Hand-over note after the visit to the national air-sports agency

The agency runs a drone-racing league for schools and clubs and buys by open tender. It wants a frame kit for a five-inch FPV racing quadcopter in true X, with its four motors on a square. Clubs add the motors, propellers, camera, boards and battery from any supplier. We would supply 5,000 kits a year.

What it must take:
- 5.1-inch propellers, with at least 15 mm between tips. Each motor pulls up to 12 N and bolts on with M3 screws on a 16 mm circle. Its shaft end and circlip stand out below.
- Boards with M3 holes at 20 × 20 mm. The largest is 35 × 42 × 5.5 mm with 3 mm corner radii. A USB-C plug must reach them without taking the craft apart.
- A 14 mm nano camera with a lens up to 12 mm across, adjustable from 20 to 45 degrees upward.
- A video transmitter up to 16 × 15 mm, a receiver up to 12 × 12 mm, and their antennas.
- A six-cell 1300 mAh pack, changed between heats without tools.

Everything the club adds weighs about 5 N.

With propellers and pack off, the frame must fit a locker tray 200 × 200 mm and 65 mm deep. The bare kit may weigh 140 g at most.

Beginners will fly it over wet grass and concrete and crash it weekly. Boards and motor wires need shielding, and the boards need cooling air. A broken motor support must be replaceable at the field with a hex key, without disturbing the boards. The tender scores a short spares list. Marshals must tell nose from tail at a glance.

This is a middle-priced product: cost counts, but so does surviving a season. Our plant is a small plastics and sheet-parts shop. Assembly is by hand, moulds must stay small, and sheet comes from the grades already in store.

---

The propellers set the plan. A 5.1-inch disc is 129.5 mm across, so a 15 mm tip gap needs 144.5 mm between motors, or 204 mm on the diagonal. I take 210 mm. That puts neighbours 210/√2 = 148.5 mm apart and leaves 19 mm between tips. A longer diagonal would only add arm length, bending and mass.

Two load cases matter. In flight each motor lifts 12 N at 105 mm from the centre. In a crash the load is unknown and large, so there I design for cheap replacement.

**Arms that can be thrown away**

A one-piece cross cut from sheet would be the lightest and simplest structure. But one broken arm would then scrap the whole cross, and the boards would have to come off it. I use four separate arms clamped between two plates. One outline, turned over for alternate corners, serves all four, so the spares list has one arm.

Carbon-epoxy is the best sheet for this. The store has phenolic laminate, so I build in that and work out the penalty. The arm is 9.2 mm wide and 5.5 mm thick, and it leaves the upper plate 28.7 mm from the centre. Its free length is therefore 76.3 mm and I = 9.2 × 5.5³/12 = 128 mm⁴. With E about 7 GPa the tip rises 12 × 76.3³/(3 × 7000 × 128) = 2 mm at full thrust, besides what the plates give. In carbon at 60 GPa it would rise under 0.25 mm. At 4 mm thick the phenolic arm would rise about 5 mm, so thinner is out.

The weakest section is at the outer clamp screw, where a 3.2 mm hole leaves 6 mm of width. Taking the full lever, the stress is 12 × 81/(6 × 5.5²/6) = 32 MPa, against roughly 100 MPa for the laminate. A steady pull is fine; fatigue at the hole is still to be worked out. Stiffness is the compromise.

Two M3 screws, 13 mm apart, rise through each root. The four roots also butt on each other along the body axes, over about 22 mm on one side and 6 mm on the other. A side knock then goes into the neighbouring arm and not into the screws alone. Bottom plate, arm, middle plate and nut add up to 2.5 + 5.5 + 2.5 + 1.5 = 12 mm, so an M3 × 12 ends flush. The nuts are broached into the middle plate from above, and the screws pull them onto it.

Each motor gets three of its four screws. The fourth place falls on the edge of the shank, and the arm would have to be widened there to take it. The M3 × 8 screws bear on the arm itself and reach 2.5 mm into the motor.

**Pack below, boards above**

The pack could ride on top, which would save it from hard landings, but then it would sit on whatever covers the boards. I hang it under the bottom plate on a 3 mm rubber pad, held by a 12 mm hook-and-loop strap. The top is then free for a closed cover, and the pack changes without tools. The price is that the loaded craft lands on its pack. On concrete that can pierce a cell and start a fire, so before release a stiff guard must be added that covers the pack's underside and ends, comes off with it and passes drops onto concrete. It may cost an eighth mould and a longer strap. The 8 mm TPU skids under the motors guard the screw heads, take tipped landings and carry the bare frame.

The boards stand on four countersunk M3 screws that rise 19.5 mm above the middle plate. Two flat plates on spacers would be cheaper to make than a cover, but would leave the boards open to grass. A formed sheet shell would close them in, but it could not carry screw bosses or a camera pivot. I choose an injection-moulded PA6 canopy with a 1.5 mm wall. At 5,000 a year it should pay for its mould. It stands on four bosses with brass inserts and is held by M3 × 8 screws from below. Holes of 6.2 mm in the bottom plate let the key through, so the canopy comes off while the arms stay tight.

A 15 × 11 mm window in one side passes a USB-C plug for ports 10.5 to 14.9 mm above the plate. The nylon nuts can lift a lower board. Air comes in through a slot in both plates and an inlet in the rear hood. A TPU fin on the roof marks the heading and bends when the craft lands on its back.

**Holding the camera's angle**

The camera sits in a small PA6 cradle between the canopy's cheeks. Two M2 screws are both pivot and clamp. The cradle meets the middle plate at 15 degrees and the chin at 50.

A 5 g camera 6.4 mm from the pivot needs only 0.0003 N m to hold it, and about 0.03 N m in a 100 g knock. I estimate 0.25 N m of friction from the two screws, still to be tested. A toothed joint would hold harder, but only in steps.

**Wires, radios and leads**

Three phase wires run along each arm under a polycarbonate channel. It is sawn from one extrusion, and turning it end for end suits the other side. Two turns of cloth tape bind it to the arm. The channel ends 89 mm from the centre. A motor 28 mm across begins at 105 − 14 = 91 mm, so it turns 2 mm clear; a channel ending at 79 mm would leave 12 mm of wire bare. A moulded PA6 fairing snaps over the arm and carries the wires under the canopy, across a plate edge rounded to 1 mm. The fairings are handed, two of each.

One TPU tail fitting does the rest. It holds both radio boards on edge, grips the antennas and pinches the battery leads in a grommet. It snaps into the rear shelf with two hollow pegs. That makes seven small moulds in all. The router cuts the arms and plates, with inside corners sized for its cutter.

**Assembly and field repair**

The nuts and stack screws go into the middle plate first. Then come the arms, the bottom plate and the eight arm screws, with the roots pushed together. Skids, motor screws, fairings, covers, tape, pad, strap and tail fitting follow. The canopy goes on last, with its fin and cradle already fitted. The M3 screws carry dry thread lock, because a liquid one would crack the polycarbonate.

To change an arm, the club takes off the pack, draws the strap out of the bottom plate, peels off the tape and unscrews the motor. All eight arm screws then come out with a 2 mm key, the bottom plate drops, and the arm pulls down out of its fairing. It cannot slide straight out, because its flared root catches the head of a canopy screw. That is more screws than I would like, but no board moves.

**Check against the brief**

- Tip gap of 15 mm: met, 19 mm.
- 12 N per motor: met for a steady pull, not shown for fatigue. The arm sees 32 MPa. The two plates see 2 × 12 × 74.25/(2 × 33.6 × 2.5²/6) = 25 MPa at the waist, even if they bend separately. Prying puts about 12 × 76.3/(28.7 − 24) = 195 N on an arm's outer screw if that one takes it all, which is little for an M3. The 2 mm rise may disturb the flight controller, so the arm's resonance is to be worked out and then tested. Serious racing calls for the same outlines in carbon, which the store lacks; the plant must say if it may be bought.
- Motor mounting: met, with three screws of four. The shaft end and circlip stand in the skid's 5.2 mm bore, to be checked on the motors on sale.
- Boards and USB: met on nominal sizes. The largest board clears the canopy and fairings by only about 0.3 mm, so its fit is to be tested on the first mouldings.
- Camera from 20 to 45 degrees: met, 15 to 50. The 14 mm body has at least 14.1 mm; a 12 mm lens has yet to be tried in the window. Holding in a crash is to be tested.
- Radios and antennas: met, for boards about 3 mm thick. The pockets take 16.2 × 15.6 and 12.4 × 12.5 mm.
- Pack change without tools: met by the strap, if its 250 mm goes round the packs on sale, which is to be measured.
- Tray of 200 × 200 × 65 mm: met, 172 × 178 × 57 mm over pads, horns and fin. Motors about 28 mm across stay below the fin and widen it only to 148.5 + 28 = 177 mm. An antenna may stand 200 − 89 − 60 = 51 mm out behind the tail; a longer one must bend, which is to be tried.
- 140 g: estimated at 110 to 121 g, to be weighed. That leaves 19 g for the pack guard and the tie under the camera cage.
- Field repair: met, though each change takes fresh tape and, as the dry lock wears, in time fresh screws.
- Short spares list: not shown. One arm serves all corners, but the kit has 12 made and 13 bought numbers, from which the list must be drawn up. The handed fairings add a number.
- Shielding: the canopy covers the boards, but how hard a knock it takes needs drop tests; wet grass at the vents and the USB window is to be tested. The motor wires are covered to within 2 mm of a motor 28 mm across. The camera cage is open below, so a hard nose-in crash still costs a canopy; a tie across its foot must be designed before release.
- Cooling: to be tested, since the pack hangs close under the lower vent and the video transmitter heats a TPU pocket. The air's path past both must be worked out first.
- Heading: not shown. The fin and pointed nose are dark grey on a dark frame; the fin must get a bright colour, and marshals should try it at distance.
- A season of crashes: missed, since the pack lands bare. The model has no guard yet. Its fit to the packs on sale, its thickness, the way out for the leads and its hold under the strap have to be worked out, and then tried in drops. The rest of the frame is to be tested.
- Cost: not costed, nor is hand assembly timed for 5,000 kits a year; the tender needs both.

design.py (build123d, millimetres) builds the pieces and their assembly, and ends with product, the parts list, where each made piece names the folder of its shop programs. Its other words: bodies: what moves as one, the first standing still; joins: how the copies of a body hold; joints: a tree, each at 0 in the pose drawn; holds_by: the pair that keeps a setting, or hand, or load; stops: copies that meet at the end of a range; order: each copy with the way it comes from, and how far; show: about six seconds of the product at work; hosted: borne by the machine named in part_of; part_of: the larger machine; in_place: wound, tied or threaded where it sits; carries: the load of its use; yearly: how many are made in a year; spec: the ratings, loads, sizes and flows of such a product; turn: leaves its place by turning; tools: tool points with their payload; tolerances: datums, sizes and fits that matter, by piece. Part 1 of 2:

FILE: design.py
"""Five-inch true-X FPV racing frame, as the kit is sold: without motors, camera, boards or battery. The nose points to -Y."""

import math
from functools import cache

from build123d import *


# ---- Layout and levels
WHEELBASE = 210
ARM_ANGLE = 45
ARM_LENGTH = WHEELBASE / 2
MOTOR_XY = ARM_LENGTH * math.cos(math.radians(ARM_ANGLE))
ARM_T = 5.5
BOTTOM_T = 2.5  # the arm screws end flush in their nuts
MIDDLE_T = 2.5
SKID_H = 8
Z_ARM = SKID_H
Z_BOTTOM = Z_ARM - BOTTOM_T
Z_MIDDLE = Z_ARM + ARM_T
Z_BAY = Z_MIDDLE + MIDDLE_T
QUADRANTS = [(1, 1), (-1, 1), (-1, -1), (1, -1)]
M3, M3_CLEAR, M2, M2_CLEAR = 3, 3.2, 2, 2.2
PLAY = 0.2  # round mouldings
CUT_PLAY = 0.3  # to cut edges and the faces of sheet
DRAFT = 2
SHUT_DRAFT = 3  # on walls with notches, where the core shuts on the cavity
CORE_DRAFT = 0.7

# ---- Arm. Outlines are in body axes, for the rear right arm.
ARM_W = 9.2
SHANK = ARM_W / 2 / math.sin(math.radians(ARM_ANGLE))  # the shank's edges are y = x +- SHANK
MOTOR_CIRCLE = 16  # three of the four M3 holes of a 22xx motor base
MOTOR_BORE = 7
BORE_GROOVE_D, BORE_GROOVE_W = 7.8, 2  # halfway up the bore, for the skid's barb
MOTOR_HOLES = [(0, MOTOR_CIRCLE / 2), (MOTOR_CIRCLE / 2, 0), (0, -MOTOR_CIRCLE / 2)]
LOBE_REACH, LOBE_HALF, LOBE_CHAMFER, LOBE_ROOT = 11.6, 3.6, 2.2, 5.7
LOBES = [(LOBE_HALF - LOBE_CHAMFER, -LOBE_REACH), (LOBE_HALF, LOBE_CHAMFER - LOBE_REACH), (LOBE_HALF, -LOBE_ROOT), (LOBE_ROOT, -LOBE_HALF),
         (LOBE_REACH - LOBE_CHAMFER, -LOBE_HALF), (LOBE_REACH, LOBE_CHAMFER - LOBE_HALF)]
HORN = [(3.4, 5.9), (3.9, 13), (1.8, 15.2), (-3.9, 9.4), (-4, 5.8), (-7, 2.8), (-7, SHANK - 7)]
ROOT = [(13.5, 13.5 + SHANK), (6, 24), (1.5, 24), (0, 22.5), (0, 0), (SHANK, 0)]  # butts on both its neighbours, along the body axes
NUTS_AT = [(17, 17), (4.2, 20)]  # each arm's two screws and press nuts
INSIDE_R, OUTSIDE_R, WAIST_R = 1.5, 0.6, 4

# ---- Plates: the right half or quarter of each outline
BOTTOM_QUARTER = [(20, 10.7), (29.8, 20.5), (29.8, 24.3), (22.8, 31.3)]
LEAD_NOTCH = [(7.5, 31.3), (4.5, 28.3)]  # keeps the bottom plate off the battery leads
MIDDLE_NOSE = 31.9  # the cradle's low stop
MIDDLE_WAIST = [(11, -MIDDLE_NOSE), (15.4, -27.5), (15.4, -25.2), (24.7, -15.9), (19.8, -11), (19.8, 11), (24.7, 15.9), (15.4, 25.2)]
SHELF_END = 53.5
SHELF = [(17.9, 27.7), (17.9, 37.7), (13.4, 42), (13.4, 51.5), (11.4, SHELF_END)]
MIDDLE_EDGE_R, MIDDLE_CORNER_R = 1, 1.3  # the phase wires pass over its rounded upper edge
STACK_PITCH = 20  # 20 x 20 M3 flight stack, with a speed controller of 35 x 42 x 5.5, corners R3, at most
SINK_D = 6.8  # takes an ISO 10642 M3 head
PRESS_NUT_HOLE = 4.2  # takes a KF2-M3 broaching nut
BOSS_AT, ACCESS_D = (10.6, 26), 6.2  # the canopy's screws, and their way through the bottom plate
STRAP_X, STRAP_SLOT = 15, (15, 3)
VENT_Y, VENT = -26.5, (9, 3.5)  # cooling air from below
LEAD_Y, LEAD_SLOT, LEAD_SLOT_R = 30.9, (12, 11.2), 3.4  # takes the battery leads' grommet

# ---- Canopy. A plan is a run of wall corners (x, y) on the right side, nose to tail, at a stated height; a facet is three corners (x, y, z).
WALL = 1.5
Z_RIM = Z_MIDDLE + PLAY
Z_ROOF = 41
CROWN_Y, CROWN_R = -3, 90  # the roof's top, and its radius from nose to tail
CROWN_HALF, CROWN_DEPTH = 19, 11.5  # the roof's elliptic section
RAIL = [(16, 30), (16.4, 36), (17.3, 36), (19, 32), (19, 30)]  # (x, z) of the shoulder rails
BEADS_Y, BEAD_L, BEAD_W, BEAD_H = (7.5, 12.5, 17.8), 14.6, 0.6, 0.3
WAIST_PLAN = ([(0, -33), (12.6, -33), (18.4, -27.1), (18.4, 34), (0, 34)], 28)
SPINE_PLAN = ([(0, -27), (11.6, -27), (11.6, 0), (0, 0)], 36)
BROW = [(4.2, -16.9, 39.6), (11.5, -22.9, 36.5), (4.2, -18.9, 37.7)]
FLANK = [(12, -12.5, 39), (27.4, -18, 17), (12.5, -34, 25.6)]  # one plane from the cheek down over the arm root
HAUNCH = [(16.4, 26, 31), (11, 31, 31.8), (18.4, 27.6, 16)]
CHEEK_PLAN = ([(11.3, -12.6), (11.3, -22), (17.5, -22), (18.1, -8.5), (17, -7.3), (11.3, -12.6)], 36)
SKIRT_X, SKIRT_L, SKIRT_TOP, SKIRT_R = 21.9, 26, 23, 3
PLINTH_PLAN = ([(0, -19), (19.3, -19), (19.3, 19), (0, 19)], 25)  # the step above each skirt, which makes room for the speed controller
PLINTH_TOP = [(19.3, 0, 26), (19.3, 1, 26), (18.2, 0, 28.6)]
FLARE_X = 27.3
FLARE_PLAN = ([(14, 1.3), (FLARE_X, 14.5), (FLARE_X, 18.3), (17.4, 26), (14, 26), (14, 1.3)], Z_RIM)
FLARE_GUSSET = [(18.6, 16.6, 28.6), (23.5, 12, 25.4), (19, 9.5, 22.3)]
HOOD_PLAN = ([(0, 20.7), (10.9, 26.9), (10.9, 40.2), (4.2, 52.9), (0, 52.9)], 37)  # draft shortens its top by 1
HOOD_FACETS = [[(0, 20.7, 41), (0, 35.8, 44), (4.2, 35.8, 42.9)],
               [(4.2, 20.7, 39.9), (4.2, 35.8, 42.9), (7.7, 35.8, 41.6)],
               [(7.7, 39.6, 42.4), (7.7, 26, 42.4), (10.6, 26, 38.6)],
               [(10.9, 40.2, 37.4), (4.2, 53.4, 35.8), (8.1, 43.6, 41.2)],
               [(0, 35.8, 44), (5, 35.8, 44), (0, 53.4, 37)]]
BADGE_PLAN = ([(0, 36.6), (4.6, 38.8), (4.6, 49.6), (2.2, 51.4), (0, 51.4)], 40)
BADGE_H = 0.7
BADGE_BEVELS = [[(3.5, 38, 43.9), (3.5, 50, 39.1), (4.6, 38, 43.1)],
                [(0, 50.5, 38.9), (2, 50.5, 38.9), (0, 51.4, 38)],
                [(1.9, 50.5, 38.9), (3.5, 49.3, 39.4), (3.4, 50.5, 38.3)],
                [(0, 37.3, 44.2), (3.5, 39, 43.5), (0, 36.6, 43.9)]]
NOSE_RIDGE_Y, CROWN_RIDGE_Y, HOOD_RIDGE_Y = (-33.6, -21), (9, 19.2), (21, 35.6)  # the bead along the centre line
DIMPLE_Y, DIMPLE, DIMPLE_R, DIMPLE_DEPTH = 44.2, (6, 5), 1, 0.4
INLET_Y, INLET, INLET_FLOOR = 21.5, (10.4, 3.8), 34.6
DECK_PLAN = ([(0, 30), (11.3, 30), (11.3, SHELF_END - 0.4), (0, SHELF_END - 0.4)], Z_BAY)
DECK_TOP = 24.5
SHELF_NOTCH_Y = 25
# Takes a USB-C plug (12.35 x 6.5) whose port lies 10.5 to 14.9 above the middle plate; the nylon nuts lift a lower one
USB_WINDOW, USB_R, USB_X, USB_Z = (15, 11), 2, -15, 28.7
NOSE_Y, NOSE_TOP, NOSE_R, NOSE_GABLE = -20, 38.6, 55, 12
CAGE_DRAFT = 1
CAGE_X = 12.4
CAGE_PLAN = ([(0, -44.7), (CAGE_X, -44.7), (CAGE_X, -14), (0, -14)], Z_RIM)
JAW_PLAN = ([(0, -49.1), (11, -49.1), (CAGE_X, -47.1), (CAGE_X, -39), (0, -39)], Z_RIM)
CHIN_PLAN = ([(0, -54.3), (10.4, -48.4), (10.4, -40), (0, -40)], Z_RIM)
COLLAR_PLAN = ([(8.4, -44), (8.4, -47), (CAGE_X, -47), (CAGE_X, -41.3), (8.4, -44)], Z_RIM)
COLLAR_H = 0.7
VISOR = [(0, -33.5, 36.9), (5, -33.5, 36.9), (0, -44.5, 29)]
TEMPLE = [(8.4, -33.5, 36.9), (8.4, -44.5, 29), (12.1, -31.8, 34.8)]
JAW = [(8.4, -44.7, 28.8), (2, -49, 20.8), (8.8, -48.9, 26.1)]
BUMPER_PLAN = ([(0, -51.8), (2, -50.7), (2, -48.3), (0, -48.3)], 20)
BUMPER_TOP = [(0, -48.3, 21.4), (2, -48.3, 21.4), (0, -51.8, 19.6)]
LIP_PLAN = [(2.3, -47), (2.3, -50.5), (7.8, -47.2), (7.8, -45), (5, -45)]
LIP = [(2.3, -48.2, 19.8), (7.4, -44.6, 27.2), (3, -49.2, 21.4)]  # the bevel on the window's front edges, which the lens dips into
WINDOW_PLAN = ([(0, -48.2), (2.3, -48.2), (7.4, -44.6), (7.4, -38), (0, -34.3)], 29)
HEADROOM_PLAN = ([(0, -40), (7.2, -40), (7.2, -34), (0, -34)], 33)  # relieves the roof over the camera at its lowest tilt
SEAT_PLAN = ([(0, -21.8), (4.3, -18.2), (4.3, 3.5), (0, 3.5)], Z_ROOF)
SEAT_TAIL_PLAN = ([(0, 0), (2.9, 0), (2.3, 9.2), (0, 9.2)], Z_ROOF)
Z_FIN = Z_ROOF + 0.3
BOSS_D, BOSS_BORE = 6.8, 3.7  # four bosses, cored up to the roof, stand on the middle plate
INSERT_D, INSERT_L, INSERT_HOLE_L = 4, 5, 6.5  # M3 heat-set inserts in their feet
WEB_AT, WEB = (11, 31.2), (1.3, 5.4)  # ties each boss to the cheek or to the hood
CHIN_INSIDE, CHIN_FLAT = ((7.3, -47.5), 30), 50.3  # a point and the slant of the thick chin's inner faces (the cradle's high stop), and their end
KEEPER_T, KEEPERS = 1, [(0, 32.8), (2.5, 29.7)]  # (x, z) where the rib over each radio pocket begins

# ---- Camera tilt
PIVOT_Y, PIVOT_Z = -42, 23.6
TILT, TILT_MIN, TILT_MAX = 35, 15, 50  # degrees above level: as drawn, and the two stops
CAGE_INSIDE = 19.6  # between the thick cheeks, which the camera screws draw onto the cradle
SCREW_BOSS_X, SCREW_BOSS_D = 12.7, 3.8
CAMERA_W = 14.3  # takes a 14 mm nano camera with a lens of 12 mm at most
CAMERA_Y, CAMERA_LIFT = 5.8, 2.6  # its M2 side holes, behind and above the pivot so that its lens clears the chin
SIDE_SINK_D, SIDE_SINK_DEPTH, SIDE_LOBE_R = 4, 1.3, 3.1  # for the two screws that come with the camera
CRADLE_T, CRADLE_FRONT, CRADLE_BACK, CRADLE_BACK_H = 1.3, 1.5, 12, 8  # the back and the ears
EAR_R, EAR_BOSS_D, EAR_BOSS_H = 2.8, 4.8, 0.3
EAR_INSERT_D, EAR_INSERT_L = 3, 2.5
RIB_X, RIB_W, RIB_H, CROSS_RIBS_Y = 3.9, 0.9, 0.4, (2.1, 3.9, 6)
CABLE_NOTCH = (5, 3)

# ---- Fin: rows of (y, half width at the foot, height)
FIN_ROWS = [(-21.5, 0.9, 1.2), (-18.2, 4, 4), (-7, 3.5, 10.8), (9, 2.2, 16.5)]
FIN_EDGE, FIN_EDGE_CHAMFER = 1.5, 0.4
FIN_BACK = [(0, 9, 0), (2, 9, 0), (0, 7.3, 16)]
FIN_NOTCHES = [(-17.4, 5.4), (-7, 11.6)]  # y and height of the V notches in each flank
NOTCH_X, NOTCH_L, NOTCH_REACH, NOTCH_FLOOR = 0.9, 4.2, 5, 0.9
FIN_SCREWS_Y, FIN_SCREW_CLEAR = (-11, -0.5), 2.4
FIN_PILOT_D, FIN_PILOT_L, FIN_PILOT_POINT = 1.7, 5.2, 2

# ---- Root fairing and wire cover: x along the arm from the frame's centre, y aft, z from the arm's top. Heights
FAIRING_IN, FAIRING_KNEE, FAIRING_OUT = 26.3, 33.2, 43.5
FAIRING_HALF, FAIRING_TOP_HALF, FAIRING_H, FAIRING_SHOULDER = 6.6, 4.9, 10.4, 7.8
FAIRING_WALL, FAIRING_DRAFT = 1.2, 2.2
FAIRING_RAMP = [(FAIRING_KNEE, 0, 10.2), (FAIRING_KNEE, 5, 10.2), (37.8, 0, 6)]
FAIRING_ROOF = [(-FAIRING_HALF, 1.3), (-5.5, 3.4), (0, 6.5), (5.6, 5.6), (FAIRING_HALF, 3.8)]
LEG_IN = 29.4  # the legs begin beyond the middle plate
BARB, BARB_H, LEDGE_W, LEDGE_H = 0.6, 2.6, 1.3, 1.3
COVER_IN, COVER_OUT = 39.4, 89  # ends 2 short of a turning motor 28 across
COVER_OUTSIDE = [(-4.6, 0), (-4.6, 1.5), (0, 4.4), (0.5, 4.4), (1.9, 4), (2.3, 4), (3.6, 3.5), (4.6, 1.8), (4.6, 0)]
COVER_CHANNEL = [(3.3, 0), (3.3, 2), (2.8, 2.8), (0.2, 3.5), (-2.6, 1.8), (-2.6, 0)]  # three 20 AWG phase wires
TAPE_W, TAPE_T = 35, 0.3  # two turns of cloth tape round the cover and the arm
MOUTH_HALF = ARM_W / 2 + PLAY
COVER_ROOM = [(-MOUTH_HALF, 1.7), (0, 4.8), (3.8, 4), (MOUTH_HALF, 2)]

# ---- Skid: all but its bore
SKID_T, SKID_BORE = 2.4, 5.2
SKID_GRIP_D = 5.5  # round the motor screws' heads, which bear on the arm itself
FOOT_D, FOOT_DRAFT, FOOT_R = 9.8, 6, 0.8
SPIGOT_D, SPIGOT_TIP_D, SPIGOT_H, SPIGOT_BARB_D = MOTOR_BORE - 0.1, 6.4, 4.3, BORE_GROOVE_D - 0.1
BARB_LAND = 0.4

# ---- Tail fitting: y from the rear edge of the shelf
TAIL_W, TAIL_FRONT, TAIL_BACK, TAIL_H = 12.8, 0.3, 5.1, 8.5
TAIL_RIDGE = [(-2, TAIL_FRONT), (2, TAIL_FRONT), (2, TAIL_BACK + 0.2), (1.1, 6.1), (-1.1, 6.1), (-2, TAIL_BACK + 0.2)]
TAIL_RIDGE_H, TAIL_RIDGE_CHAMFER = 10.3, 0.7
TAIL_GROOVE_X, TAIL_GROOVE_W, TAIL_GROOVE_DEPTH, TAIL_SLOT_L = 4.8, 1, 4, 0.9  # grip the receiver's two 1.13 mm antenna wires
NECK_W, NECK_H, NECK_FRONT = 7.2, 6.4, -1.9
TAIL_NOTCH_W = 11.8  # in the canopy: the neck, and an antenna wire on each side of it
COAX_D, COAX_Z = 2.6, 3.2  # the video antenna's stem

# ---- The tail fitting's tray under the hood: y from the frame's centre. All
TRAY_WALL, TRAY_H, TRAY_W = 1.2, 6.4, 13
POCKETS, POCKET_L = [(39.2, 16.2), (44.4, 12.4)], 4  # y and width, for a nano transmitter to 16 x 15 and a receiver to 12 x 12, on edge
GRIP_X, GRIP_FOOT_R, GRIP_TOP_R = 2.7, 0.8, 0.5  # ribs that pinch a board of 3 mm in its sleeve
ANTENNA_WAYS = [(0, 3), (TAIL_GROOVE_X, 1.6), (-TAIL_GROOVE_X, 1.6)]  # x and width of the notches in the rear wall
PEG_AT, PEG_HOLE, PEG_BORE = (4.4, POCKETS[1][0]), 6, 3
PEG_D, PEG_BARB_D, PEG_TIP_D, PEG_L = 5.9, 6.6, 5.4, 4.6
LEAD_WAY, LEAD_PITCH = (8.6, 4.2), 5.2  # two 12 AWG leads of 4.5 pass aslant and pinched; the builder's tie round them, above, takes their pull
GROMMET_LIP = 0.8

# ---- Battery pad and strap
PAD, PAD_T, PAD_R = (24, 30), 3, 3
STRAP_W, STRAP_T, STRAP_R, STRAP_LAP = 12, 1, 1.5, 24

# ---- Screw lengths
MOTOR_SCREW_L, ARM_SCREW_L, CANOPY_SCREW_L, STACK_SCREW_L, CAMERA_SCREW_L, FIN_SCREW_L = 8, 12, 8, 22, 5, 8
NUT_H = 2.4
PRESS_NUT_D, PRESS_NUT_H, PRESS_NUT_SHANK_L, PRESS_NUT_BITE = 5.6, 1.5, 1.5, 0.08

BOTTOM = (Align.CENTER, Align.CENTER, Align.MIN)
TOP = (Align.CENTER, Align.CENTER, Align.MAX)
BLANK = 150  # larger than any moulding


def lean(angle):
    return math.tan(math.radians(angle))


def four(point):
    return [(sx * point[0], sy * point[1]) for sx, sy in QUADRANTS]


def arm_screws():
    return [place for point in NUTS_AT for place in four(point)]


def both_sides(half):
    return [*half, *[(-x, y) for x, y in reversed(half) if x]]


def routed(corners, inside, outside=OUTSIDE_R):
    """An outline through corners, anticlockwise, rounded for the cutter inside and eased outside."""
    points = [Vector(c) for c in corners]
    turns = [(b - a).cross(c - b).Z for a, b, c in zip(points[-1:] + points, points, points[1:] + points[:1])]
    with BuildSketch() as outline:
        Polygon(*corners, align=None)
        for radius, way in ((inside, -1), (outside, 1)):
            fillet([outline.vertices().sort_by_distance(p)[0] for p, turn in zip(points, turns) if turn * way > 0], radius)
    return outline.sketch


def facet(corners):
    """The plane through three corners, facing up."""
    a, b, c = map(Vector, corners)
    normal = (b - a).cross(c - a)
    return Plane(a, z_dir=normal if normal.Z > 0 else -normal)


def aft(corners):
    return [(x, -y, z) for x, y, z in corners]


def mirrored(plane):
    """The same plane on the left side."""
    (x, y, z), (i, j, k) = plane.origin, plane.z_dir
    return Plane((-x, y, z), z_dir=(-i, j, k))


def level(z):
    return Plane.XY.offset(z)


def faceted(plan, facets, wall=0, draft=DRAFT):
    """A block of the canopy with drafted walls on its plan and facets on top, on both sides. With wall: the room inside it."""
    corners, z = plan
    walls = [Plane((*a, z), z_dir=Vector(b[1] - a[1], a[0] - b[0]).normalized() + Vector(0, 0, lean(draft))) for a, b in zip(corners, corners[1:])]
    with BuildPart() as block:
        with BuildSketch(level(Z_RIM - bool(wall))):
            Rectangle(BLANK, BLANK, align=(Align.MIN, Align.CENTER))
        extrude(amount=Z_ROOF)
        for plane in [*walls, *facets]:
            split(bisect_by=plane.offset(-wall), keep=Keep.BOTTOM)
        mirror(about=Plane.YZ)
    return block.part


def make_arm():
    pad = [(SHANK - LOBE_REACH, -LOBE_REACH), *LOBES, *[(x, -y) for x, y in LOBES[:2:-1]], *HORN]
    body_axes = Plane.XY.rotated((0, 0, -ARM_ANGLE))
    with BuildPart() as arm:
        with BuildSketch(body_axes):
            add(routed([*[(MOTOR_XY + x, MOTOR_XY + y) for x, y in pad], *ROOT], INSIDE_R))
            with Locations((MOTOR_XY, MOTOR_XY)):
                Circle(MOTOR_BORE / 2, mode=Mode.SUBTRACT)
                with Locations(*MOTOR_HOLES):
                    Circle(M3_CLEAR / 2, mode=Mode.SUBTRACT)
            with Locations(*NUTS_AT):
                Circle(M3_CLEAR / 2, mode=Mode.SUBTRACT)
        extrude(amount=ARM_T)
        with Locations((ARM_LENGTH, 0, ARM_T / 2)):
            Cylinder(BORE_GROOVE_D / 2, BORE_GROOVE_W, mode=Mode.SUBTRACT)
    return arm.part


def plate_slots():
    """The strap slots and the vent, which pass through both plates."""
    with BuildSketch() as slots:
        with Locations((STRAP_X, 0), (-STRAP_X, 0)):
            SlotOverall(*STRAP_SLOT, rotation=90)
        with Locations((0, VENT_Y)):
            SlotOverall(*VENT)
    return slots.sketch


def make_bottom_plate():
    with BuildPart() as plate:
        with BuildSketch():
            add(routed(both_sides([*[(x, -y) for x, y in reversed(BOTTOM_QUARTER)], *BOTTOM_QUARTER, *LEAD_NOTCH]), WAIST_R))
            add(plate_slots(), mode=Mode.SUBTRACT)
            for places, d in ((arm_screws(), M3_CLEAR), (four(BOSS_AT), ACCESS_D)):
                with Locations(*places):
                    Circle(d / 2, mode=Mode.SUBTRACT)
        extrude(amount=BOTTOM_T)
    return plate.part


def make_middle_plate():
    with BuildPart() as plate:
        with BuildSketch():
            add(routed(both_sides([*MIDDLE_WAIST, *SHELF]), INSIDE_R, MIDDLE_CORNER_R))
            add(plate_slots(), mode=Mode.SUBTRACT)
            with Locations((0, LEAD_Y)):
                RectangleRounded(*LEAD_SLOT, LEAD_SLOT_R, mode=Mode.SUBTRACT)
            for places, d in ((arm_screws(), PRESS_NUT_HOLE), (four(BOSS_AT), M3_CLEAR), (both_sides([PEG_AT]), PEG_HOLE)):
                with Locations(*places):
                    Circle(d / 2, mode=Mode.SUBTRACT)
        extrude(amount=MIDDLE_T)
        fillet(plate.faces().sort_by(Axis.Z)[-1].outer_wire().edges(), MIDDLE_EDGE_R)
        with Locations(-Plane.XY):
            with GridLocations(STACK_PITCH, STACK_PITCH, 2, 2):
                CounterSinkHole(M3_CLEAR / 2, SINK_D / 2, counter_sink_angle=90)
    return plate.part


def crown(wall=0, rails=False):
    """The smooth roof: its section swung about an axis far below."""
    with BuildPart() as barrel:
        with BuildSketch(Plane.XZ.offset(-CROWN_Y)):
            with Locations((0, Z_ROOF - CROWN_DEPTH)):
                Ellipse(CROWN_HALF - wall, CROWN_DEPTH - wall)
            with Locations((0, Z_ROOF - CROWN_DEPTH - 2)):
                Rectangle(3 * CROWN_HALF, Z_ROOF - CROWN_DEPTH, align=(Align.CENTER, Align.MAX))
            if rails:
                Polygon(*reversed([*RAIL[:-1], (RAIL[-1][0] + 2, Z_RIM), (RAIL[0][0], Z_RIM)]), align=None)
                mirror(about=Plane.YZ)
        revolve(axis=Axis((0, CROWN_Y, Z_ROOF - CROWN_R), (1, 0, 0)))
    return barrel.part


def dome(wall=0):
    with BuildPart() as shape:
        add(faceted(WAIST_PLAN, [facet(BROW), facet(FLANK), facet(HAUNCH)], wall, SHUT_DRAFT))
        add(faceted(SPINE_PLAN, [facet(BROW)], wall))
        add(crown(wall, rails=not wall), mode=Mode.INTERSECT)
    return shape.part


def skirts(wall=0):
    z, top = Z_RIM - bool(wall), SKIRT_TOP - wall
    with BuildPart() as shape:
        with BuildSketch(Plane.XZ) as section:
            Polygon(*both_sides([(SKIRT_X - wall - (h - Z_RIM) * lean(DRAFT), h) for h in (z, top)]), align=None)
            fillet(section.vertices().group_by(Axis.Y)[-1], SKIRT_R - wall)
        extrude(amount=SKIRT_L / 2, both=True)
        add(faceted(PLINTH_PLAN, [facet(PLINTH_TOP), level(RAIL[0][1]), facet(FLANK), facet(aft(FLANK))], wall))
    return shape.part


def flares(wall=0):
    with BuildPart() as shape:
        add(faceted(FLARE_PLAN, [facet(aft(FLANK)), facet(FLARE_GUSSET)], wall, SHUT_DRAFT))
        mirror(about=Plane.XZ)
    return shape.part


def nose(wall=0):
    face = [facet(VISOR), facet(TEMPLE), facet(JAW)]
    with BuildPart() as shape:
        add(faceted(CAGE_PLAN, face[:2], wall, CAGE_DRAFT))
        add(faceted(JAW_PLAN, face, wall, CAGE_DRAFT))
        add(faceted(CHIN_PLAN, face, wall, CAGE_DRAFT))
        for side in (1, -1):
            with Locations(Pos(0, NOSE_Y, NOSE_TOP) * Rot(0, side * NOSE_GABLE, 0) * Pos(0, 0, -NOSE_R)):
                Cylinder(NOSE_R - wall, BLANK, rotation=(0, 90, 0), mode=Mode.INTERSECT)
    return shape.part


def hood(wall=0):
    return faceted(HOOD_PLAN, [facet(f) for f in HOOD_FACETS], wall)


def main_forms(wall=0):
    """The forms that are both outside and, one wall smaller, inside the canopy."""
    return [dome(wall), skirts(wall), flares(wall), nose(wall), hood(wall),
            faceted(DECK_PLAN, [level(DECK_TOP)], wall), faceted(SEAT_PLAN, [level(Z_FIN)], wall)]


def ridge(form, start, end):
    """A bead along the centre line of a form, which is given one bead's height larger."""
    with BuildPart() as bead:
        with Locations((0, (start + end) / 2, Z_ROOF - CROWN_DEPTH)):
            Box(BEAD_W, end - start, Z_ROOF, align=BOTTOM)
        add(form, mode=Mode.INTERSECT)
    return bead.part


@cache
def canopy_skin():
    """The canopy's outside, solid."""
    hood_back = facet(HOOD_FACETS[-1])
    with BuildPart() as beads:
        with Locations(*[(0, y, Z_ROOF - CROWN_DEPTH) for y in BEADS_Y]):
            Box(BEAD_L, BEAD_W, Z_ROOF, align=BOTTOM)
        with Locations((0, sum(CROWN_RIDGE_Y) / 2, Z_ROOF - CROWN_DEPTH)):
            Box(BEAD_W, CROWN_RIDGE_Y[1] - CROWN_RIDGE_Y[0], Z_ROOF, align=BOTTOM)
        add(crown(-BEAD_H), mode=Mode.INTERSECT)
    with BuildPart() as lip:
        with BuildSketch(level(Z_BAY)):
            Polygon(*LIP_PLAN, align=None)
        extrude(amount=Z_ROOF - Z_BAY, taper=-SHUT_DRAFT)
        split(bisect_by=facet(LIP), keep=Keep.TOP)
        mirror(about=Plane.YZ)
    with BuildPart() as skin:
        for form in main_forms():
            add(form)
        with BuildSketch(level(INLET_FLOOR)):
            with Locations((0, INLET_Y)):
                Rectangle(*INLET)
        extrude(amount=Z_ROOF - INLET_FLOOR, taper=-DRAFT, mode=Mode.SUBTRACT)
        add(hood())
        add(beads.part)
        add(ridge(nose(-BEAD_H), *NOSE_RIDGE_Y))
        add(ridge(hood(-BEAD_H), *HOOD_RIDGE_Y))
        add(lip.part, mode=Mode.SUBTRACT)
        add(faceted(CHEEK_PLAN, [facet(FLANK)]))
        add(faceted(COLLAR_PLAN, [facet(VISOR), facet(JAW), facet(TEMPLE).offset(COLLAR_H)], draft=CAGE_DRAFT))
        add(faceted(BUMPER_PLAN, [facet(BUMPER_TOP)]))
        add(faceted(SEAT_TAIL_PLAN, [level(Z_FIN)]))
        add(faceted(BADGE_PLAN, [hood_back.offset(BADGE_H), *map(facet, BADGE_BEVELS)]))
        with Locations(Plane((0, PIVOT_Y, PIVOT_Z), z_dir=(1, 0, 0))):
            Cylinder(SCREW_BOSS_D / 2, 2 * SCREW_BOSS_X)
        dimple_at = hood_back.offset(BADGE_H - DIMPLE_DEPTH).intersect(Axis((0, DIMPLE_Y, 0), (0, 0, 1)))
        with BuildSketch(Plane(dimple_at, (1, 0, 0), hood_back.z_dir)):
            RectangleRounded(*DIMPLE, DIMPLE_R)
        extrude(amount=2 * DIMPLE_DEPTH, taper=-35, mode=Mode.SUBTRACT)
    return skin.part


def pivot_pins():
    """The camera screws' holes."""
    with BuildPart() as pins:
        with Locations(Plane((SCREW_BOSS_X, PIVOT_Y, PIVOT_Z), z_dir=(1, 0, 0))):
            Cylinder(M2_CLEAR / 2, SCREW_BOSS_X - CAGE_INSIDE / 2 + PLAY, align=TOP)
        mirror(about=Plane.YZ)
    return pins.part


def usb_window():
    with BuildPart() as window:
        with BuildSketch(Plane.YZ.offset(USB_X)):
            with Locations((0, USB_Z)):
                RectangleRounded(*USB_WINDOW, USB_R)
        extrude(amount=-SKIRT_X / 2, taper=-1)
    return window.part


def tilted(angle):
    """Where the cradle stands when the camera looks up by angle."""
    return Pos(0, PIVOT_Y, PIVOT_Z) * Rot(-angle, 0, 0)


def chin_inside():
    """The inner face of the chin's right half, facing forward."""
    (x, y), slant = CHIN_INSIDE
    return Plane((x, y, Z_BAY), z_dir=Vector(0, -1, lean(CORE_DRAFT)).rotate(Axis.Z, slant))


def nose_lining():
    """What thickens the cheeks and the chin, which meet the gate first. The cheeks end just ahead of the middle plate."""
    with BuildPart() as camera_bay:
        with BuildSketch(level(Z_RIM - 1)):
            with Locations((0, -CHIN_FLAT)):
                Rectangle(CAGE_INSIDE + 2 * (PIVOT_Z - Z_RIM + 1) * lean(CORE_DRAFT), CHIN_FLAT, align=(Align.CENTER, Align.MIN))
        extrude(amount=Z_ROOF, taper=CORE_DRAFT)
        for plane in (chin_inside(), mirrored(chin_inside())):
            split(bisect_by=plane, keep=Keep.BOTTOM)
    with BuildPart() as lining:
        with BuildSketch(level(Z_RIM - 1)):
            with Locations((0, -MIDDLE_NOSE - CUT_PLAY)):
                Rectangle(3 * CAGE_X, MIDDLE_NOSE, align=(Align.CENTER, Align.MAX))
        extrude(amount=Z_ROOF - Z_RIM, taper=-CORE_DRAFT)
        add(camera_bay.part, mode=Mode.SUBTRACT)
    return lining.part


@cache
def canopy_bosses():
    """The four bosses with their webs, before the roof trims them."""
    height = Z_ROOF - Z_BAY
    with BuildPart() as bosses:
        with BuildSketch(level(Z_BAY + PLAY)):
            with Locations(*four(WEB_AT)):
                Rectangle(*WEB)
        extrude(amount=height, taper=-CORE_DRAFT)
        with Locations(*[(x, y, Z_BAY) for x, y in four(BOSS_AT)]):
            Cone(BOSS_D / 2, BOSS_D / 2 + height * lean(CORE_DRAFT), height, align=BOTTOM)
            Cone(BOSS_BORE / 2, BOSS_BORE / 2 - height * lean(CORE_DRAFT), height, align=BOTTOM, mode=Mode.SUBTRACT)
            Cylinder(INSERT_D / 2, INSERT_HOLE_L, align=BOTTOM, mode=Mode.SUBTRACT)
    return bosses.part


def keepers():
    """The ribs across the hood that keep the radio boards in their pockets. The video antenna's coax passes through the rear one."""
    with BuildPart() as ribs:
        for (y, _), (x, z) in zip(POCKETS, KEEPERS):
            with BuildSketch(level(z)):
                with Locations((x, y)):
                    Rectangle(CAGE_X, KEEPER_T, align=(Align.MIN, Align.CENTER))
                mirror(about=Plane.YZ)
            extrude(amount=Z_ROOF - Z_BAY, dir=(0, 0, 1), taper=-CORE_DRAFT)
    return ribs.part


@cache
def canopy_room():
    """All that is open from below: the bay less its bosses and ribs, the notches in the rim, the window and the inlet."""
    with BuildPart() as inlet:
        with BuildSketch(level(INLET_FLOOR - INLET[1])):
            with Locations((0, INLET_Y)):
                Rectangle(*INLET)
        extrude(amount=Z_ROOF - INLET_FLOOR + INLET[1], taper=CORE_DRAFT)
        add(faceted((HOOD_PLAN[0], Z_ROOF), [], -PLAY, -CORE_DRAFT), mode=Mode.SUBTRACT)
    with BuildPart() as shelf_notch:
        with Locations((0, SHELF_NOTCH_Y, Z_BAY + PLAY)):
            Box(2 * SKIRT_X, BLANK, Z_BAY, align=(Align.CENTER, Align.MIN, Align.MAX))
        add(canopy_bosses(), mode=Mode.SUBTRACT)
    with BuildPart() as room:
        for form in main_forms(WALL):
            add(form)
        add(inlet.part)
        for solid in (nose_lining(), canopy_bosses(), keepers()):
            add(solid, mode=Mode.SUBTRACT)
        add(faceted(WINDOW_PLAN, [], draft=CORE_DRAFT))
        add(faceted(HEADROOM_PLAN, [Plane(tilted(TILT_MIN) * Pos(0, 0, CAMERA_LIFT + CAMERA_W / 2 + PLAY))], draft=CORE_DRAFT))
        with Locations(*[(0, y, Z_ROOF) for y in FIN_SCREWS_Y]):
            Cylinder(FIN_SCREW_CLEAR / 2, 4 * WALL)
        # Notches for the fairings, the shelf, and the tail fitting's neck with an antenna wire on each side
        for k in range(4):
            with BuildSketch(Plane.YZ.rotated((0, 0, ARM_ANGLE + 90 * k)).offset(FAIRING_IN - PLAY)):
                Polygon(*both_sides([(FAIRING_HALF + 2 * PLAY, Z_RIM - 1), (FAIRING_HALF + PLAY, Z_RIM + FAIRING_SHOULDER),
                                     (FAIRING_TOP_HALF + PLAY, Z_RIM + FAIRING_H)]), align=None)
            extrude(amount=FAIRING_OUT - FAIRING_IN)
        add(shelf_notch.part)
        with BuildSketch(Plane.XZ.offset(-SHELF_END)):
            Polygon(*both_sides([(TAIL_NOTCH_W / 2 + 2 * PLAY, Z_BAY), (TAIL_NOTCH_W / 2, Z_BAY + NECK_H - PLAY)]), align=None)
        extrude(amount=2 * WALL, both=True)
    return room.part


def make_canopy():
    with BuildPart() as canopy:
        add(canopy_skin())
        add(canopy_room(), mode=Mode.SUBTRACT)
        add(pivot_pins(), mode=Mode.SUBTRACT)
        add(usb_window(), mode=Mode.SUBTRACT)
    return canopy.part


def fin_pins():
    """The pilot holes, pointed like their screws."""
    with BuildPart() as pins:
        with Locations(*[(0, y) for y in FIN_SCREWS_Y]):
            Cylinder(FIN_PILOT_D / 2, FIN_PILOT_L, align=BOTTOM)
            with Locations((0, 0, FIN_PILOT_L)):
                Cone(FIN_PILOT_D / 2, FIN_PILOT_D / 4, FIN_PILOT_POINT, align=BOTTOM)
    return pins.part


def make_fin():
    with BuildPart() as fin:
        for y, half, height in FIN_ROWS:
            with BuildSketch(Plane.XZ.offset(-y)):
                Polygon(*both_sides([(half, 0), (FIN_EDGE / 2, height - FIN_EDGE_CHAMFER), (FIN_EDGE / 2 - FIN_EDGE_CHAMFER, height)]), align=None)
        loft(ruled=True)
        split(bisect_by=facet(FIN_BACK), keep=Keep.BOTTOM)
        for y, top in FIN_NOTCHES:
            for side in (1, -1):
                for z, x, half in ((top, NOTCH_X, NOTCH_L / 2), (NOTCH_FLOOR, NOTCH_X + FIN_EDGE / 2, PLAY)):
                    with BuildSketch(level(z)):
                        Polygon((side * x, y - half), (side * NOTCH_REACH, y - half), (side * NOTCH_REACH, y + half), (side * x, y + half), align=None)
                loft(ruled=True, mode=Mode.SUBTRACT)
        add(fin_pins(), mode=Mode.SUBTRACT)
    return fin.part


def along_arm(section, start, end, draft):
    """A section (y, z), drawn along the arm from start to end, and shrinking by draft."""
    with BuildPart() as shape:
        with BuildSketch(Plane.YZ.offset(start)):
            Polygon(*section, align=None)
        extrude(amount=abs(end - start), dir=(end - start, 0, 0), taper=draft)
    return shape.part


def fairing_hump(wall, start, floor):
    half, shoulder = FAIRING_HALF - wall, FAIRING_SHOULDER - wall * lean(22.5)
    section = both_sides([(half, floor), (half, shoulder), (FAIRING_TOP_HALF - wall * lean(22.5), FAIRING_H - wall)])
    with BuildPart() as hump:
        add(along_arm(section, start, FAIRING_OUT, FAIRING_DRAFT))
        split(bisect_by=facet(FAIRING_RAMP).offset(-wall), keep=Keep.BOTTOM)
    return hump.part


@cache
def fairing_skin():
    """The fairing's outside, with the mouth that grips the arm and the wire cover."""
    floor, catch, tip = -ARM_T - BARB_H, -ARM_T - CUT_PLAY, ARM_W / 2 - BARB
    barb = [(MOUTH_HALF, floor - 1), (MOUTH_HALF, floor + 4 * PLAY), (tip, catch - 2 * PLAY), (tip, catch), (MOUTH_HALF, catch)]
    with BuildPart() as skin:
        add(fairing_hump(0, FAIRING_IN, floor))
        add(along_arm([(-FAIRING_HALF, floor), (FAIRING_HALF, floor), *reversed(FAIRING_ROOF)], FAIRING_IN, FAIRING_OUT, FAIRING_DRAFT))
        add(along_arm([*barb, *reversed(COVER_ROOM), *[(-y, z) for y, z in reversed(barb)]], COVER_IN, FAIRING_OUT + 1, -CORE_DRAFT), mode=Mode.SUBTRACT)
    return skin.part


def make_right_fairing():
    floor, side = -ARM_T - BARB_H - 1, MOUTH_HALF
    ledge = [(side, floor), (side, 0), (side - LEDGE_W, 0), (side - LEDGE_W, LEDGE_H)]
    channel = [*ledge, *COVER_CHANNEL[2:4], *[(-y, z) for y, z in reversed(ledge)]]
    wide = lambda top: both_sides([(2 * FAIRING_HALF, floor), (2 * FAIRING_HALF, top)])
    with BuildPart() as wire_room:
        add(fairing_hump(FAIRING_WALL, FAIRING_IN - 1, LEDGE_H - 3 * PLAY))
        split(bisect_by=Plane.YZ.offset(COVER_IN - FAIRING_WALL), keep=Keep.BOTTOM)
    with BuildPart() as fairing:
        add(fairing_skin())
        add(along_arm(channel, COVER_IN, FAIRING_IN - 1, -CORE_DRAFT), mode=Mode.SUBTRACT)
        add(wire_room.part, mode=Mode.SUBTRACT)
        # The legs stand over the bottom plate and end before the middle plate
        add(along_arm(wide(-ARM_T + CUT_PLAY), COVER_IN, FAIRING_IN - 1, -CORE_DRAFT), mode=Mode.SUBTRACT)
        add(along_arm(wide(MIDDLE_T + CUT_PLAY), LEG_IN, FAIRING_IN - 1, -CORE_DRAFT), mode=Mode.SUBTRACT)
    return fairing.part


def make_left_fairing():
    with BuildPart() as fairing:
        mirror(make_right_fairing(), about=Plane.XZ)
    return fairing.part


def make_wire_cover():
    with BuildPart() as cover:
        with BuildSketch(Plane.YZ):
            Polygon(*reversed([*COVER_OUTSIDE, *COVER_CHANNEL]), align=None)
        extrude(amount=(COVER_OUT - COVER_IN) / 2, both=True)
    return cover.part


def make_cover_tape():
    with BuildPart() as tape:
        with BuildSketch(Plane.YZ):
            wrapped = Polygon((-ARM_W / 2, -ARM_T), (ARM_W / 2, -ARM_T), *COVER_OUTSIDE[-2:0:-1], align=None)
            offset(amount=TAPE_T)
            add(wrapped, mode=Mode.SUBTRACT)
        extrude(amount=TAPE_W / 2, both=True)
    return tape.part


def barbed(stem_d, barb_d, tip_d, grip, length):
    """The outline (r, z) of a peg. Its barb has a back of 45 degrees, so that it strips from the mould."""
    back = grip + (barb_d - stem_d) / 2
    return [(stem_d / 2, 0), (stem_d / 2, grip), (barb_d / 2, back), (barb_d / 2, back + BARB_LAND), (tip_d / 2, length), (0, length)]


def skid_pin():
    """The skid's bore, for the motor's circlip."""
    with BuildPart() as pin:
        with BuildSketch(level(SPIGOT_H)):
            Circle(SKID_BORE / 2)
        extrude(amount=-SPIGOT_H - SKID_H, taper=-CORE_DRAFT)
    return pin.part


def make_skid():
    lobes = [(-LOBE_HALF, -LOBE_ROOT), (-LOBE_HALF, LOBE_CHAMFER - LOBE_REACH), (LOBE_CHAMFER - LOBE_HALF, -LOBE_REACH), *LOBES]
    outline = [(-LOBE_ROOT, -LOBE_HALF + 1), *lobes]
    with BuildPart() as skid:
        with BuildSketch():
            Polygon(*outline, *[(x, -y) for x, y in reversed(outline)], align=None)
            with Locations(*MOTOR_HOLES):
                Circle(SKID_GRIP_D / 2, mode=Mode.SUBTRACT)
        extrude(amount=-SKID_T, taper=CORE_DRAFT)
        with BuildSketch(Plane.XZ) as section:
            foot = FOOT_D / 2 - (SKID_H - SKID_T) * lean(FOOT_DRAFT)
            Polygon((0, -SKID_H), (foot, -SKID_H), (FOOT_D / 2, -SKID_T), (SPIGOT_D / 2, -SKID_T),
                    *barbed(SPIGOT_D, SPIGOT_BARB_D, SPIGOT_TIP_D, (ARM_T - BORE_GROOVE_W) / 2, SPIGOT_H)[1:], align=None)
            fillet(section.vertices().group_by(Axis.Y)[0].sort_by(Axis.X)[-1], FOOT_R)
        revolve(axis=Axis.Z)
        add(skid_pin(), mode=Mode.SUBTRACT)
    return skid.part


def cradle_pins():
    """The holes in the cradle's ears: for the inserts, and counterbored for the camera's own screws."""
    through = (CAGE_INSIDE - CAMERA_W) / 2 + PLAY
    with BuildPart() as pins:
        with Locations(Plane.YZ.offset(CAGE_INSIDE / 2)):
            Cylinder(EAR_INSERT_D / 2, through, align=TOP)
            with Locations((CAMERA_Y, CAMERA_LIFT)):
                Cylinder(M2_CLEAR / 2, through, align=TOP)
                Cylinder(SIDE_SINK_D / 2, EAR_BOSS_H + SIDE_SINK_DEPTH, align=TOP)
        mirror(about=Plane.YZ)
    return pins.part


def camera_room():
    """Between the cradle's ears: over its floor, and right through ahead of it."""
    under = -CAMERA_W / 2 - CRADLE_T
    with BuildPart() as room:
        with BuildSketch(level(under)):
            with Locations((0, CRADLE_BACK - CRADLE_T)):
                Rectangle(CAMERA_W - PLAY, 2 * CRADLE_BACK, align=(Align.CENTER, Align.MAX))
        extrude(amount=CAMERA_W + CAMERA_LIFT, taper=-CORE_DRAFT)
        with Locations((0, CRADLE_FRONT, under)):
            Box(2 * CAMERA_W, CRADLE_BACK, CRADLE_T - RIB_H, align=(Align.CENTER, Align.MIN, Align.MIN), mode=Mode.SUBTRACT)
    return room.part


def make_camera_cradle():
    """About its pivot; the camera looks along -Y."""
    under, half = -CAMERA_W / 2 - CRADLE_T, CAGE_INSIDE / 2 - EAR_BOSS_H
    floor = under + CRADLE_T - RIB_H
    with BuildPart() as cradle:
        with BuildSketch(Plane.YZ):
            Circle(EAR_R)
            with Locations((CAMERA_Y, CAMERA_LIFT)):
                Circle(SIDE_LOBE_R)
            Polygon((CRADLE_FRONT, under), (CRADLE_BACK, under), (CRADLE_BACK - CRADLE_BACK_H * lean(1), under + CRADLE_BACK_H), (CRADLE_FRONT, under + CRADLE_BACK_H), align=None)
            make_hull()
        extrude(amount=half, both=True)
        with Locations(Plane.YZ):
            Cylinder(EAR_BOSS_D / 2, CAGE_INSIDE)
        add(camera_room(), mode=Mode.SUBTRACT)
        with BuildSketch(Plane.XZ.offset(-CRADLE_BACK)):
            sill = under + CRADLE_BACK_H - CABLE_NOTCH[1]
            Polygon(*both_sides([(CABLE_NOTCH[0] / 2, sill), (CABLE_NOTCH[0] / 2 + PLAY, CAMERA_LIFT + SIDE_LOBE_R)]), align=None)
        extrude(amount=2 * CRADLE_T, mode=Mode.SUBTRACT)
        with BuildSketch(level(floor)):
            with Locations((RIB_X, CRADLE_FRONT), (-RIB_X, CRADLE_FRONT)):
                Rectangle(RIB_W, CRADLE_BACK - CRADLE_FRONT - PLAY, align=(Align.CENTER, Align.MIN))
        extrude(amount=RIB_H + CAMERA_LIFT)
        with BuildSketch(level(floor)):
            with Locations(*[(0, y) for y in CROSS_RIBS_Y]):
                Rectangle(CAMERA_W + 1, RIB_W)
            with Locations((0, CROSS_RIBS_Y[-1])):
                Rectangle(CABLE_NOTCH[0], 2 * RIB_W, mode=Mode.SUBTRACT)
        extrude(amount=RIB_H)
        add(cradle_pins(), mode=Mode.SUBTRACT)
        # The ears' front corners lie flat on the chin at the high stop
        chin = Plane(tilted(TILT_MAX).inverse() * chin_inside().location)
        for plane in (chin, mirrored(chin)):
            split(bisect_by=plane, keep=Keep.BOTTOM)
    return cradle.part


def coax_pin():
    with BuildPart() as pin:
        with BuildSketch(Plane.XZ.offset(PLAY - NECK_FRONT)):
            with Locations((0, COAX_Z)):
                Circle(COAX_D / 2)
        extrude(amount=-2 * TAIL_H, taper=-CORE_DRAFT)
    return pin.part


def peg_pins():
    """The bores that let the pegs' barbs give way."""
    with BuildPart() as pins:
        with BuildSketch(Plane((0, -SHELF_END, TRAY_WALL))):
            with Locations(*both_sides([PEG_AT])):
                Circle(PEG_BORE / 2)
        extrude(amount=-TRAY_WALL - PEG_L, taper=CORE_DRAFT)
    return pins.part


def radio_tray():
    """The tail fitting's front part, on the shelf: the battery leads' grommet, the radio pockets and the pegs."""
    front, rear_wall = LEAD_Y - LEAD_SLOT[1] / 2 - GROMMET_LIP, POCKETS[-1][0] + POCKET_L / 2
    with BuildPart() as peg:
        with BuildSketch(Plane.XZ):
            Polygon((0, 0), *barbed(PEG_D, PEG_BARB_D, PEG_TIP_D, MIDDLE_T, PEG_L), align=None)
        revolve(axis=Axis.Z)
    with BuildPart() as tray:
        with BuildSketch():
            with Locations((0, front)):
                RectangleRounded(TRAY_W, rear_wall - front, TRAY_WALL, align=(Align.CENTER, Align.MIN))
        extrude(amount=TRAY_WALL, taper=1)
        with BuildSketch():  # the floor runs on to the neck, into the canopy's notch
            with Locations((0, POCKETS[-1][0])):
                RectangleRounded(TAIL_NOTCH_W, SHELF_END + NECK_FRONT / 2 - POCKETS[-1][0], TRAY_WALL, align=(Align.CENTER, Align.MIN))
        extrude(amount=TRAY_WALL, taper=1)
        for y, width in POCKETS:
            with BuildSketch():
                with Locations((0, y)):
                    RectangleRounded(width + 2 * TRAY_WALL, POCKET_L + 2 * TRAY_WALL, TRAY_WALL / 2)
            extrude(amount=TRAY_H, taper=CORE_DRAFT)
        rooms = [*[((0, y), width, POCKET_L) for y, width in POCKETS], *[((x, rear_wall), width, 3 * TRAY_WALL) for x, width in ANTENNA_WAYS]]
        for place, width, length in rooms:
            with BuildSketch(level(TRAY_WALL)):
                with Locations(place):
                    Rectangle(width, length)
            extrude(amount=TRAY_H, taper=-CORE_DRAFT, mode=Mode.SUBTRACT)
        with Locations(*[(x, y + dy, TRAY_WALL) for y, _ in POCKETS for x, dy in four((GRIP_X, POCKET_L / 2))]):
            Cone(GRIP_FOOT_R, GRIP_TOP_R, TRAY_H - TRAY_WALL, align=BOTTOM)
        with Locations(*[Pos(x, y) * Rot(180, 0, 0) for x, y in both_sides([PEG_AT])]):
            add(peg.part)
        with BuildSketch():
            with Locations((0, LEAD_Y)):
                RectangleRounded(*[size - 2 * PLAY for size in LEAD_SLOT], LEAD_SLOT_R - PLAY)
        extrude(amount=-MIDDLE_T - GROMMET_LIP, taper=DRAFT)
        with BuildSketch():
            with Locations(*both_sides([(LEAD_PITCH / 2, LEAD_Y)])):
                SlotOverall(*LEAD_WAY, rotation=90)
        extrude(amount=TRAY_H, both=True, taper=-CORE_DRAFT, mode=Mode.SUBTRACT)
    return tray.part


def make_tail_fitting():
    with BuildPart() as tail:
        with BuildSketch():
            with Locations((0, TAIL_FRONT)):
                Rectangle(TAIL_W, TAIL_BACK - TAIL_FRONT, align=(Align.CENTER, Align.MIN))
        extrude(amount=TAIL_H, taper=1)
        with BuildSketch():
            Polygon(*TAIL_RIDGE, align=None)
        extrude(amount=TAIL_RIDGE_H, taper=1)
        chamfer(tail.edges().group_by(Axis.Z)[-1].filter_by(Axis.Y), TAIL_RIDGE_CHAMFER)
        with BuildSketch():
            with Locations((0, NECK_FRONT)):
                Rectangle(NECK_W, TAIL_FRONT - NECK_FRONT + 1, align=(Align.CENTER, Align.MIN))
        extrude(amount=NECK_H, taper=1)
        with BuildSketch(level(TAIL_H - TAIL_GROOVE_DEPTH)):
            with Locations(*both_sides([(TAIL_GROOVE_X, TAIL_FRONT)])):
                Rectangle(TAIL_GROOVE_W, 3 * TAIL_BACK)
        extrude(amount=TAIL_GROOVE_DEPTH, taper=-SHUT_DRAFT, mode=Mode.SUBTRACT)
        with BuildSketch():
            with Locations(*both_sides([(TAIL_GROOVE_X, TAIL_FRONT)])):
                Rectangle(TAIL_GROOVE_W + PLAY, 2 * TAIL_SLOT_L)
        extrude(amount=TAIL_H, taper=-1, mode=Mode.SUBTRACT)
        with Locations((0, -SHELF_END)):
            add(radio_tray())
        add(coax_pin(), mode=Mode.SUBTRACT)
        add(peg_pins(), mode=Mode.SUBTRACT)
    return tail.part


def make_battery_pad():
    with BuildPart() as pad:
        with BuildSketch():
            RectangleRounded(*PAD, PAD_R)
        extrude(amount=PAD_T)
    return pad.part


def make_battery_strap():
    """Drawn shut without a battery, its end lapped under it."""
    # The spare length that goes round the battery is left out
    low = Z_BOTTOM - PAD_T
    with BuildPart() as strap:
        with BuildSketch(Plane.XZ):
            with Locations((0, (low + Z_BAY) / 2)):
                RectangleRounded(2 * STRAP_X + STRAP_T, Z_BAY - low + 2 * STRAP_T, STRAP_R + STRAP_T)
                RectangleRounded(2 * STRAP_X - STRAP_T, Z_BAY - low, STRAP_R, mode=Mode.SUBTRACT)
            with Locations((0, low - STRAP_T)):
                Rectangle(STRAP_LAP, STRAP_T, align=(Align.CENTER, Align.MAX))
        extrude(amount=STRAP_W / 2, both=True)
    return strap.part


def screw_shank(d, length):
    with BuildPart() as shank:
        Cylinder(d / 2, length, align=TOP)
        chamfer(shank.edges().group_by(Axis.Z)[0], d / 10)
    return shank.part


def hex_socket(across, top, depth):
    with BuildPart() as socket:
        with BuildSketch(level(top)):
            RegularPolygon(across / 2, 6, major_radius=False)
        extrude(amount=-depth)
    return socket.part


def make_button_screw(d, length):
    """ISO 7380"""
    head, height, key = {M2: (3.5, 1.3, 1.3), M3: (5.7, 1.65, 2)}[d]
    with BuildPart() as screw:
        with BuildSketch(Plane.XZ):
            with BuildLine():
                Polyline((0.6 * key, height), (0, height), (0, 0), (head / 2, 0), (head / 2, 0.25))
                RadiusArc((head / 2, 0.25), (0.6 * key, height), -d)
            make_face()
        revolve(axis=Axis.Z)
        add(screw_shank(d, length))
        add(hex_socket(key, height, d / 3), mode=Mode.SUBTRACT)
    return screw.part


def make_stack_screw():
    """ISO 10642 M3"""
    with BuildPart() as screw:
        Cone(M3 / 2, 3.36, 1.86, align=TOP)
        add(screw_shank(M3, STACK_SCREW_L))
        add(hex_socket(2, 0, 1.1), mode=Mode.SUBTRACT)
    return screw.part


def make_fin_screw():
    """Pan head tapping screw 2.2"""
    with BuildPart() as screw:
        with BuildSketch(Plane.XZ):
            Polygon((0, -FIN_SCREW_L), (0.2, -FIN_SCREW_L), (1.1, 1.8 - FIN_SCREW_L), (1.1, 0), (2.1, 0), (2.1, 1.1), (1.4, 1.8), (0, 1.8), align=None)
        revolve(axis=Axis.Z)
        with Locations((0, 0, 1.8)):
            for turn in (0, 90):
                Box(2, 0.5, 1, rotation=(0, 0, turn), align=TOP, mode=Mode.SUBTRACT)
    return screw.part


def make_nut():
    """ISO 4032 M3"""
    with BuildPart() as nut:
        with BuildSketch():
            RegularPolygon(2.75, 6, major_radius=False)
        extrude(amount=NUT_H)
        Hole(M3 / 2)
    return nut.part

def make_press_nut():
    """KF2-M3. The teeth on its shank, 4.7 across, broach their own splines in the laminate and are left out"""
    with BuildPart() as nut:
        Cylinder(PRESS_NUT_D / 2, PRESS_NUT_H, align=BOTTOM)
        Cylinder((PRESS_NUT_HOLE + PRESS_NUT_BITE) / 2, PRESS_NUT_SHANK_L, align=TOP)
        Hole(M3 / 2)
    return nut.part


def make_insert(thread, outside, length):
    with BuildPart() as insert:
        Cylinder(outside / 2, length, align=TOP)
        Hole(thread / 2)
    return insert.part


if __name__ == "__main__":
    arm, skid, cover, tape = make_arm(), make_skid(), make_wire_cover(), make_cover_tape()
    right_fairing, left_fairing = make_right_fairing(), make_left_fairing()
    motor_screw, arm_screw, canopy_screw = (make_button_screw(M3, length) for length in (MOTOR_SCREW_L, ARM_SCREW_L, CANOPY_SCREW_L))
    camera_screw, stack_screw, fin_screw = make_button_screw(M2, CAMERA_SCREW_L), make_stack_screw(), make_fin_screw()
    nut, press_nut = make_nut(), make_press_nut()
    canopy_insert, ear_insert = make_insert(M3, INSERT_D, INSERT_L), make_insert(M2, EAR_INSERT_D, EAR_INSERT_L)
    spokes = [Rot(0, 0, ARM_ANGLE + 90 * k) for k in range(4)]  # rear right, rear left, front left, front right
    turned_over = Pos(0, 0, ARM_T) * Rot(180, 0, 0)
    from_below = Rot(180, 0, 0)
    seats = [Pos(sx * MOTOR_XY, sy * MOTOR_XY, Z_ARM) * Rot(0, 0, 90 - 90 * sx) for sx, sy in QUADRANTS]
    pivot = tilted(TILT)
    stack = four((STACK_PITCH / 2, STACK_PITCH / 2))
    assembly = Compound(children=[
        Pos(0, 0, Z_MIDDLE) * make_middle_plate(),  # Middle plate-1
        Pos(0, 0, Z_BOTTOM) * make_bottom_plate(),  # Bottom plate-1
        *[spoke * Pos(0, 0, Z_ARM) * (turned_over if k % 2 else Pos()) * arm for k, spoke in enumerate(spokes)],  # Arm
        *[Pos(x, y, Z_BAY) * press_nut for x, y in arm_screws()],  # Press nut
        *[Pos(x, y, Z_BOTTOM) * from_below * arm_screw for x, y in arm_screws()],  # Arm screw
        *[Pos(x, y, Z_MIDDLE) * from_below * stack_screw for x, y in stack],  # Stack screw
        *[Pos(x, y, Z_BAY) * nut for x, y in stack],  # Stack nut
        *[Pos(x, y, Z_BAY + NUT_H) * nut for x, y in stack],  # Nylon nut
        *[seat * skid for seat in seats],  # Skid
        *[seat * Pos(x, y) * from_below * motor_screw for seat in seats for x, y in MOTOR_HOLES],  # Motor screw
        *[spoke * Pos((COVER_IN + COVER_OUT) / 2, 0, Z_MIDDLE) * Rot(0, 0, 90 - 90 * sx) * cover for spoke, (sx, sy) in zip(spokes, QUADRANTS)],  # Wire cover
        *[spoke * Pos((FAIRING_OUT + COVER_OUT) / 2, 0, Z_MIDDLE) * Rot(0, 0, 90 - 90 * sx) * tape for spoke, (sx, sy) in zip(spokes, QUADRANTS)],  # Cover tape
        *[spoke * Pos(0, 0, Z_MIDDLE) * right_fairing for spoke in spokes[::3]],  # Right fairing
        *[spoke * Pos(0, 0, Z_MIDDLE) * left_fairing for spoke in spokes[1:3]],  # Left fairing
        Pos() * make_canopy(),  # Canopy-1
        *[Pos(x, y, Z_BAY) * from_below * canopy_insert for x, y in four(BOSS_AT)],  # Canopy insert
        *[Pos(x, y, Z_MIDDLE) * from_below * canopy_screw for x, y in four(BOSS_AT)],  # Canopy screw
        Pos(0, 0, Z_FIN) * make_fin(),  # Fin-1
        *[Pos(0, y, Z_FIN - WALL) * from_below * fin_screw for y in FIN_SCREWS_Y],  # Fin screw
        pivot * make_camera_cradle(),  # Camera cradle-1
        *[pivot * Rot(0, side * 90, 0) * Pos(0, 0, CAGE_INSIDE / 2) * ear_insert for side in (1, -1)],  # Cradle insert
        *[pivot * Rot(0, side * 90, 0) * Pos(0, 0, SCREW_BOSS_X) * camera_screw for side in (1, -1)],  # Camera screw
        Pos(0, SHELF_END, Z_BAY) * make_tail_fitting(),  # Tail fitting-1
        Pos(0, 0, Z_BOTTOM - PAD_T) * make_battery_pad(),  # Battery pad-1
        Pos() * make_battery_strap(),  # Battery strap-1
    ])

UP, DOWN = [0, 0, 1], [0, 0, -1]
FOUR = (1, 2, 3, 4)
FAIRINGS = ["Right fairing-1", "Left fairing-1", "Left fairing-2", "Right fairing-2"]  # in the order of the arms
COVER_XY, Z_COVER_TOP = COVER_IN * math.cos(math.radians(ARM_ANGLE)), Z_MIDDLE + max(z for _, z in COVER_OUTSIDE)
CAMERA_AT = [round(v, 1) for v in Vector(0, PIVOT_Y, PIVOT_Z) + Vector(0, CAMERA_Y, CAMERA_LIFT).rotate(Axis.X, -TILT)]
THRUST_N, EQUIPMENT_N, CAMERA_KG = 12, 5, 0.005  # a motor at full throttle; all that the buyer adds; a nano camera
LAMINATE = "phenolic laminate"
LOCKED = "with dry thread lock"  # the whole frame shakes, and a liquid lock would crack the polycarbonate


def copies(name, count=4):
    return [f"{name}-{k + 1}" for k in range(count)]


def on_arm(x, y, z=ARM_T / 2):
    """A point of the arm's outline, in the arm's own axes."""
    return [round(v, 2) for v in Vector(x, y, z).rotate(Axis.Z, -ARM_ANGLE)]


def put(names, way, travel):
    return {"put": names, "from": way, "travel": travel}


product = {
    "name": "FPV racing quadcopter frame kit, 5 inch, true X",
    "yearly": 5000,
    "part_of": "FPV racing quadcopter",
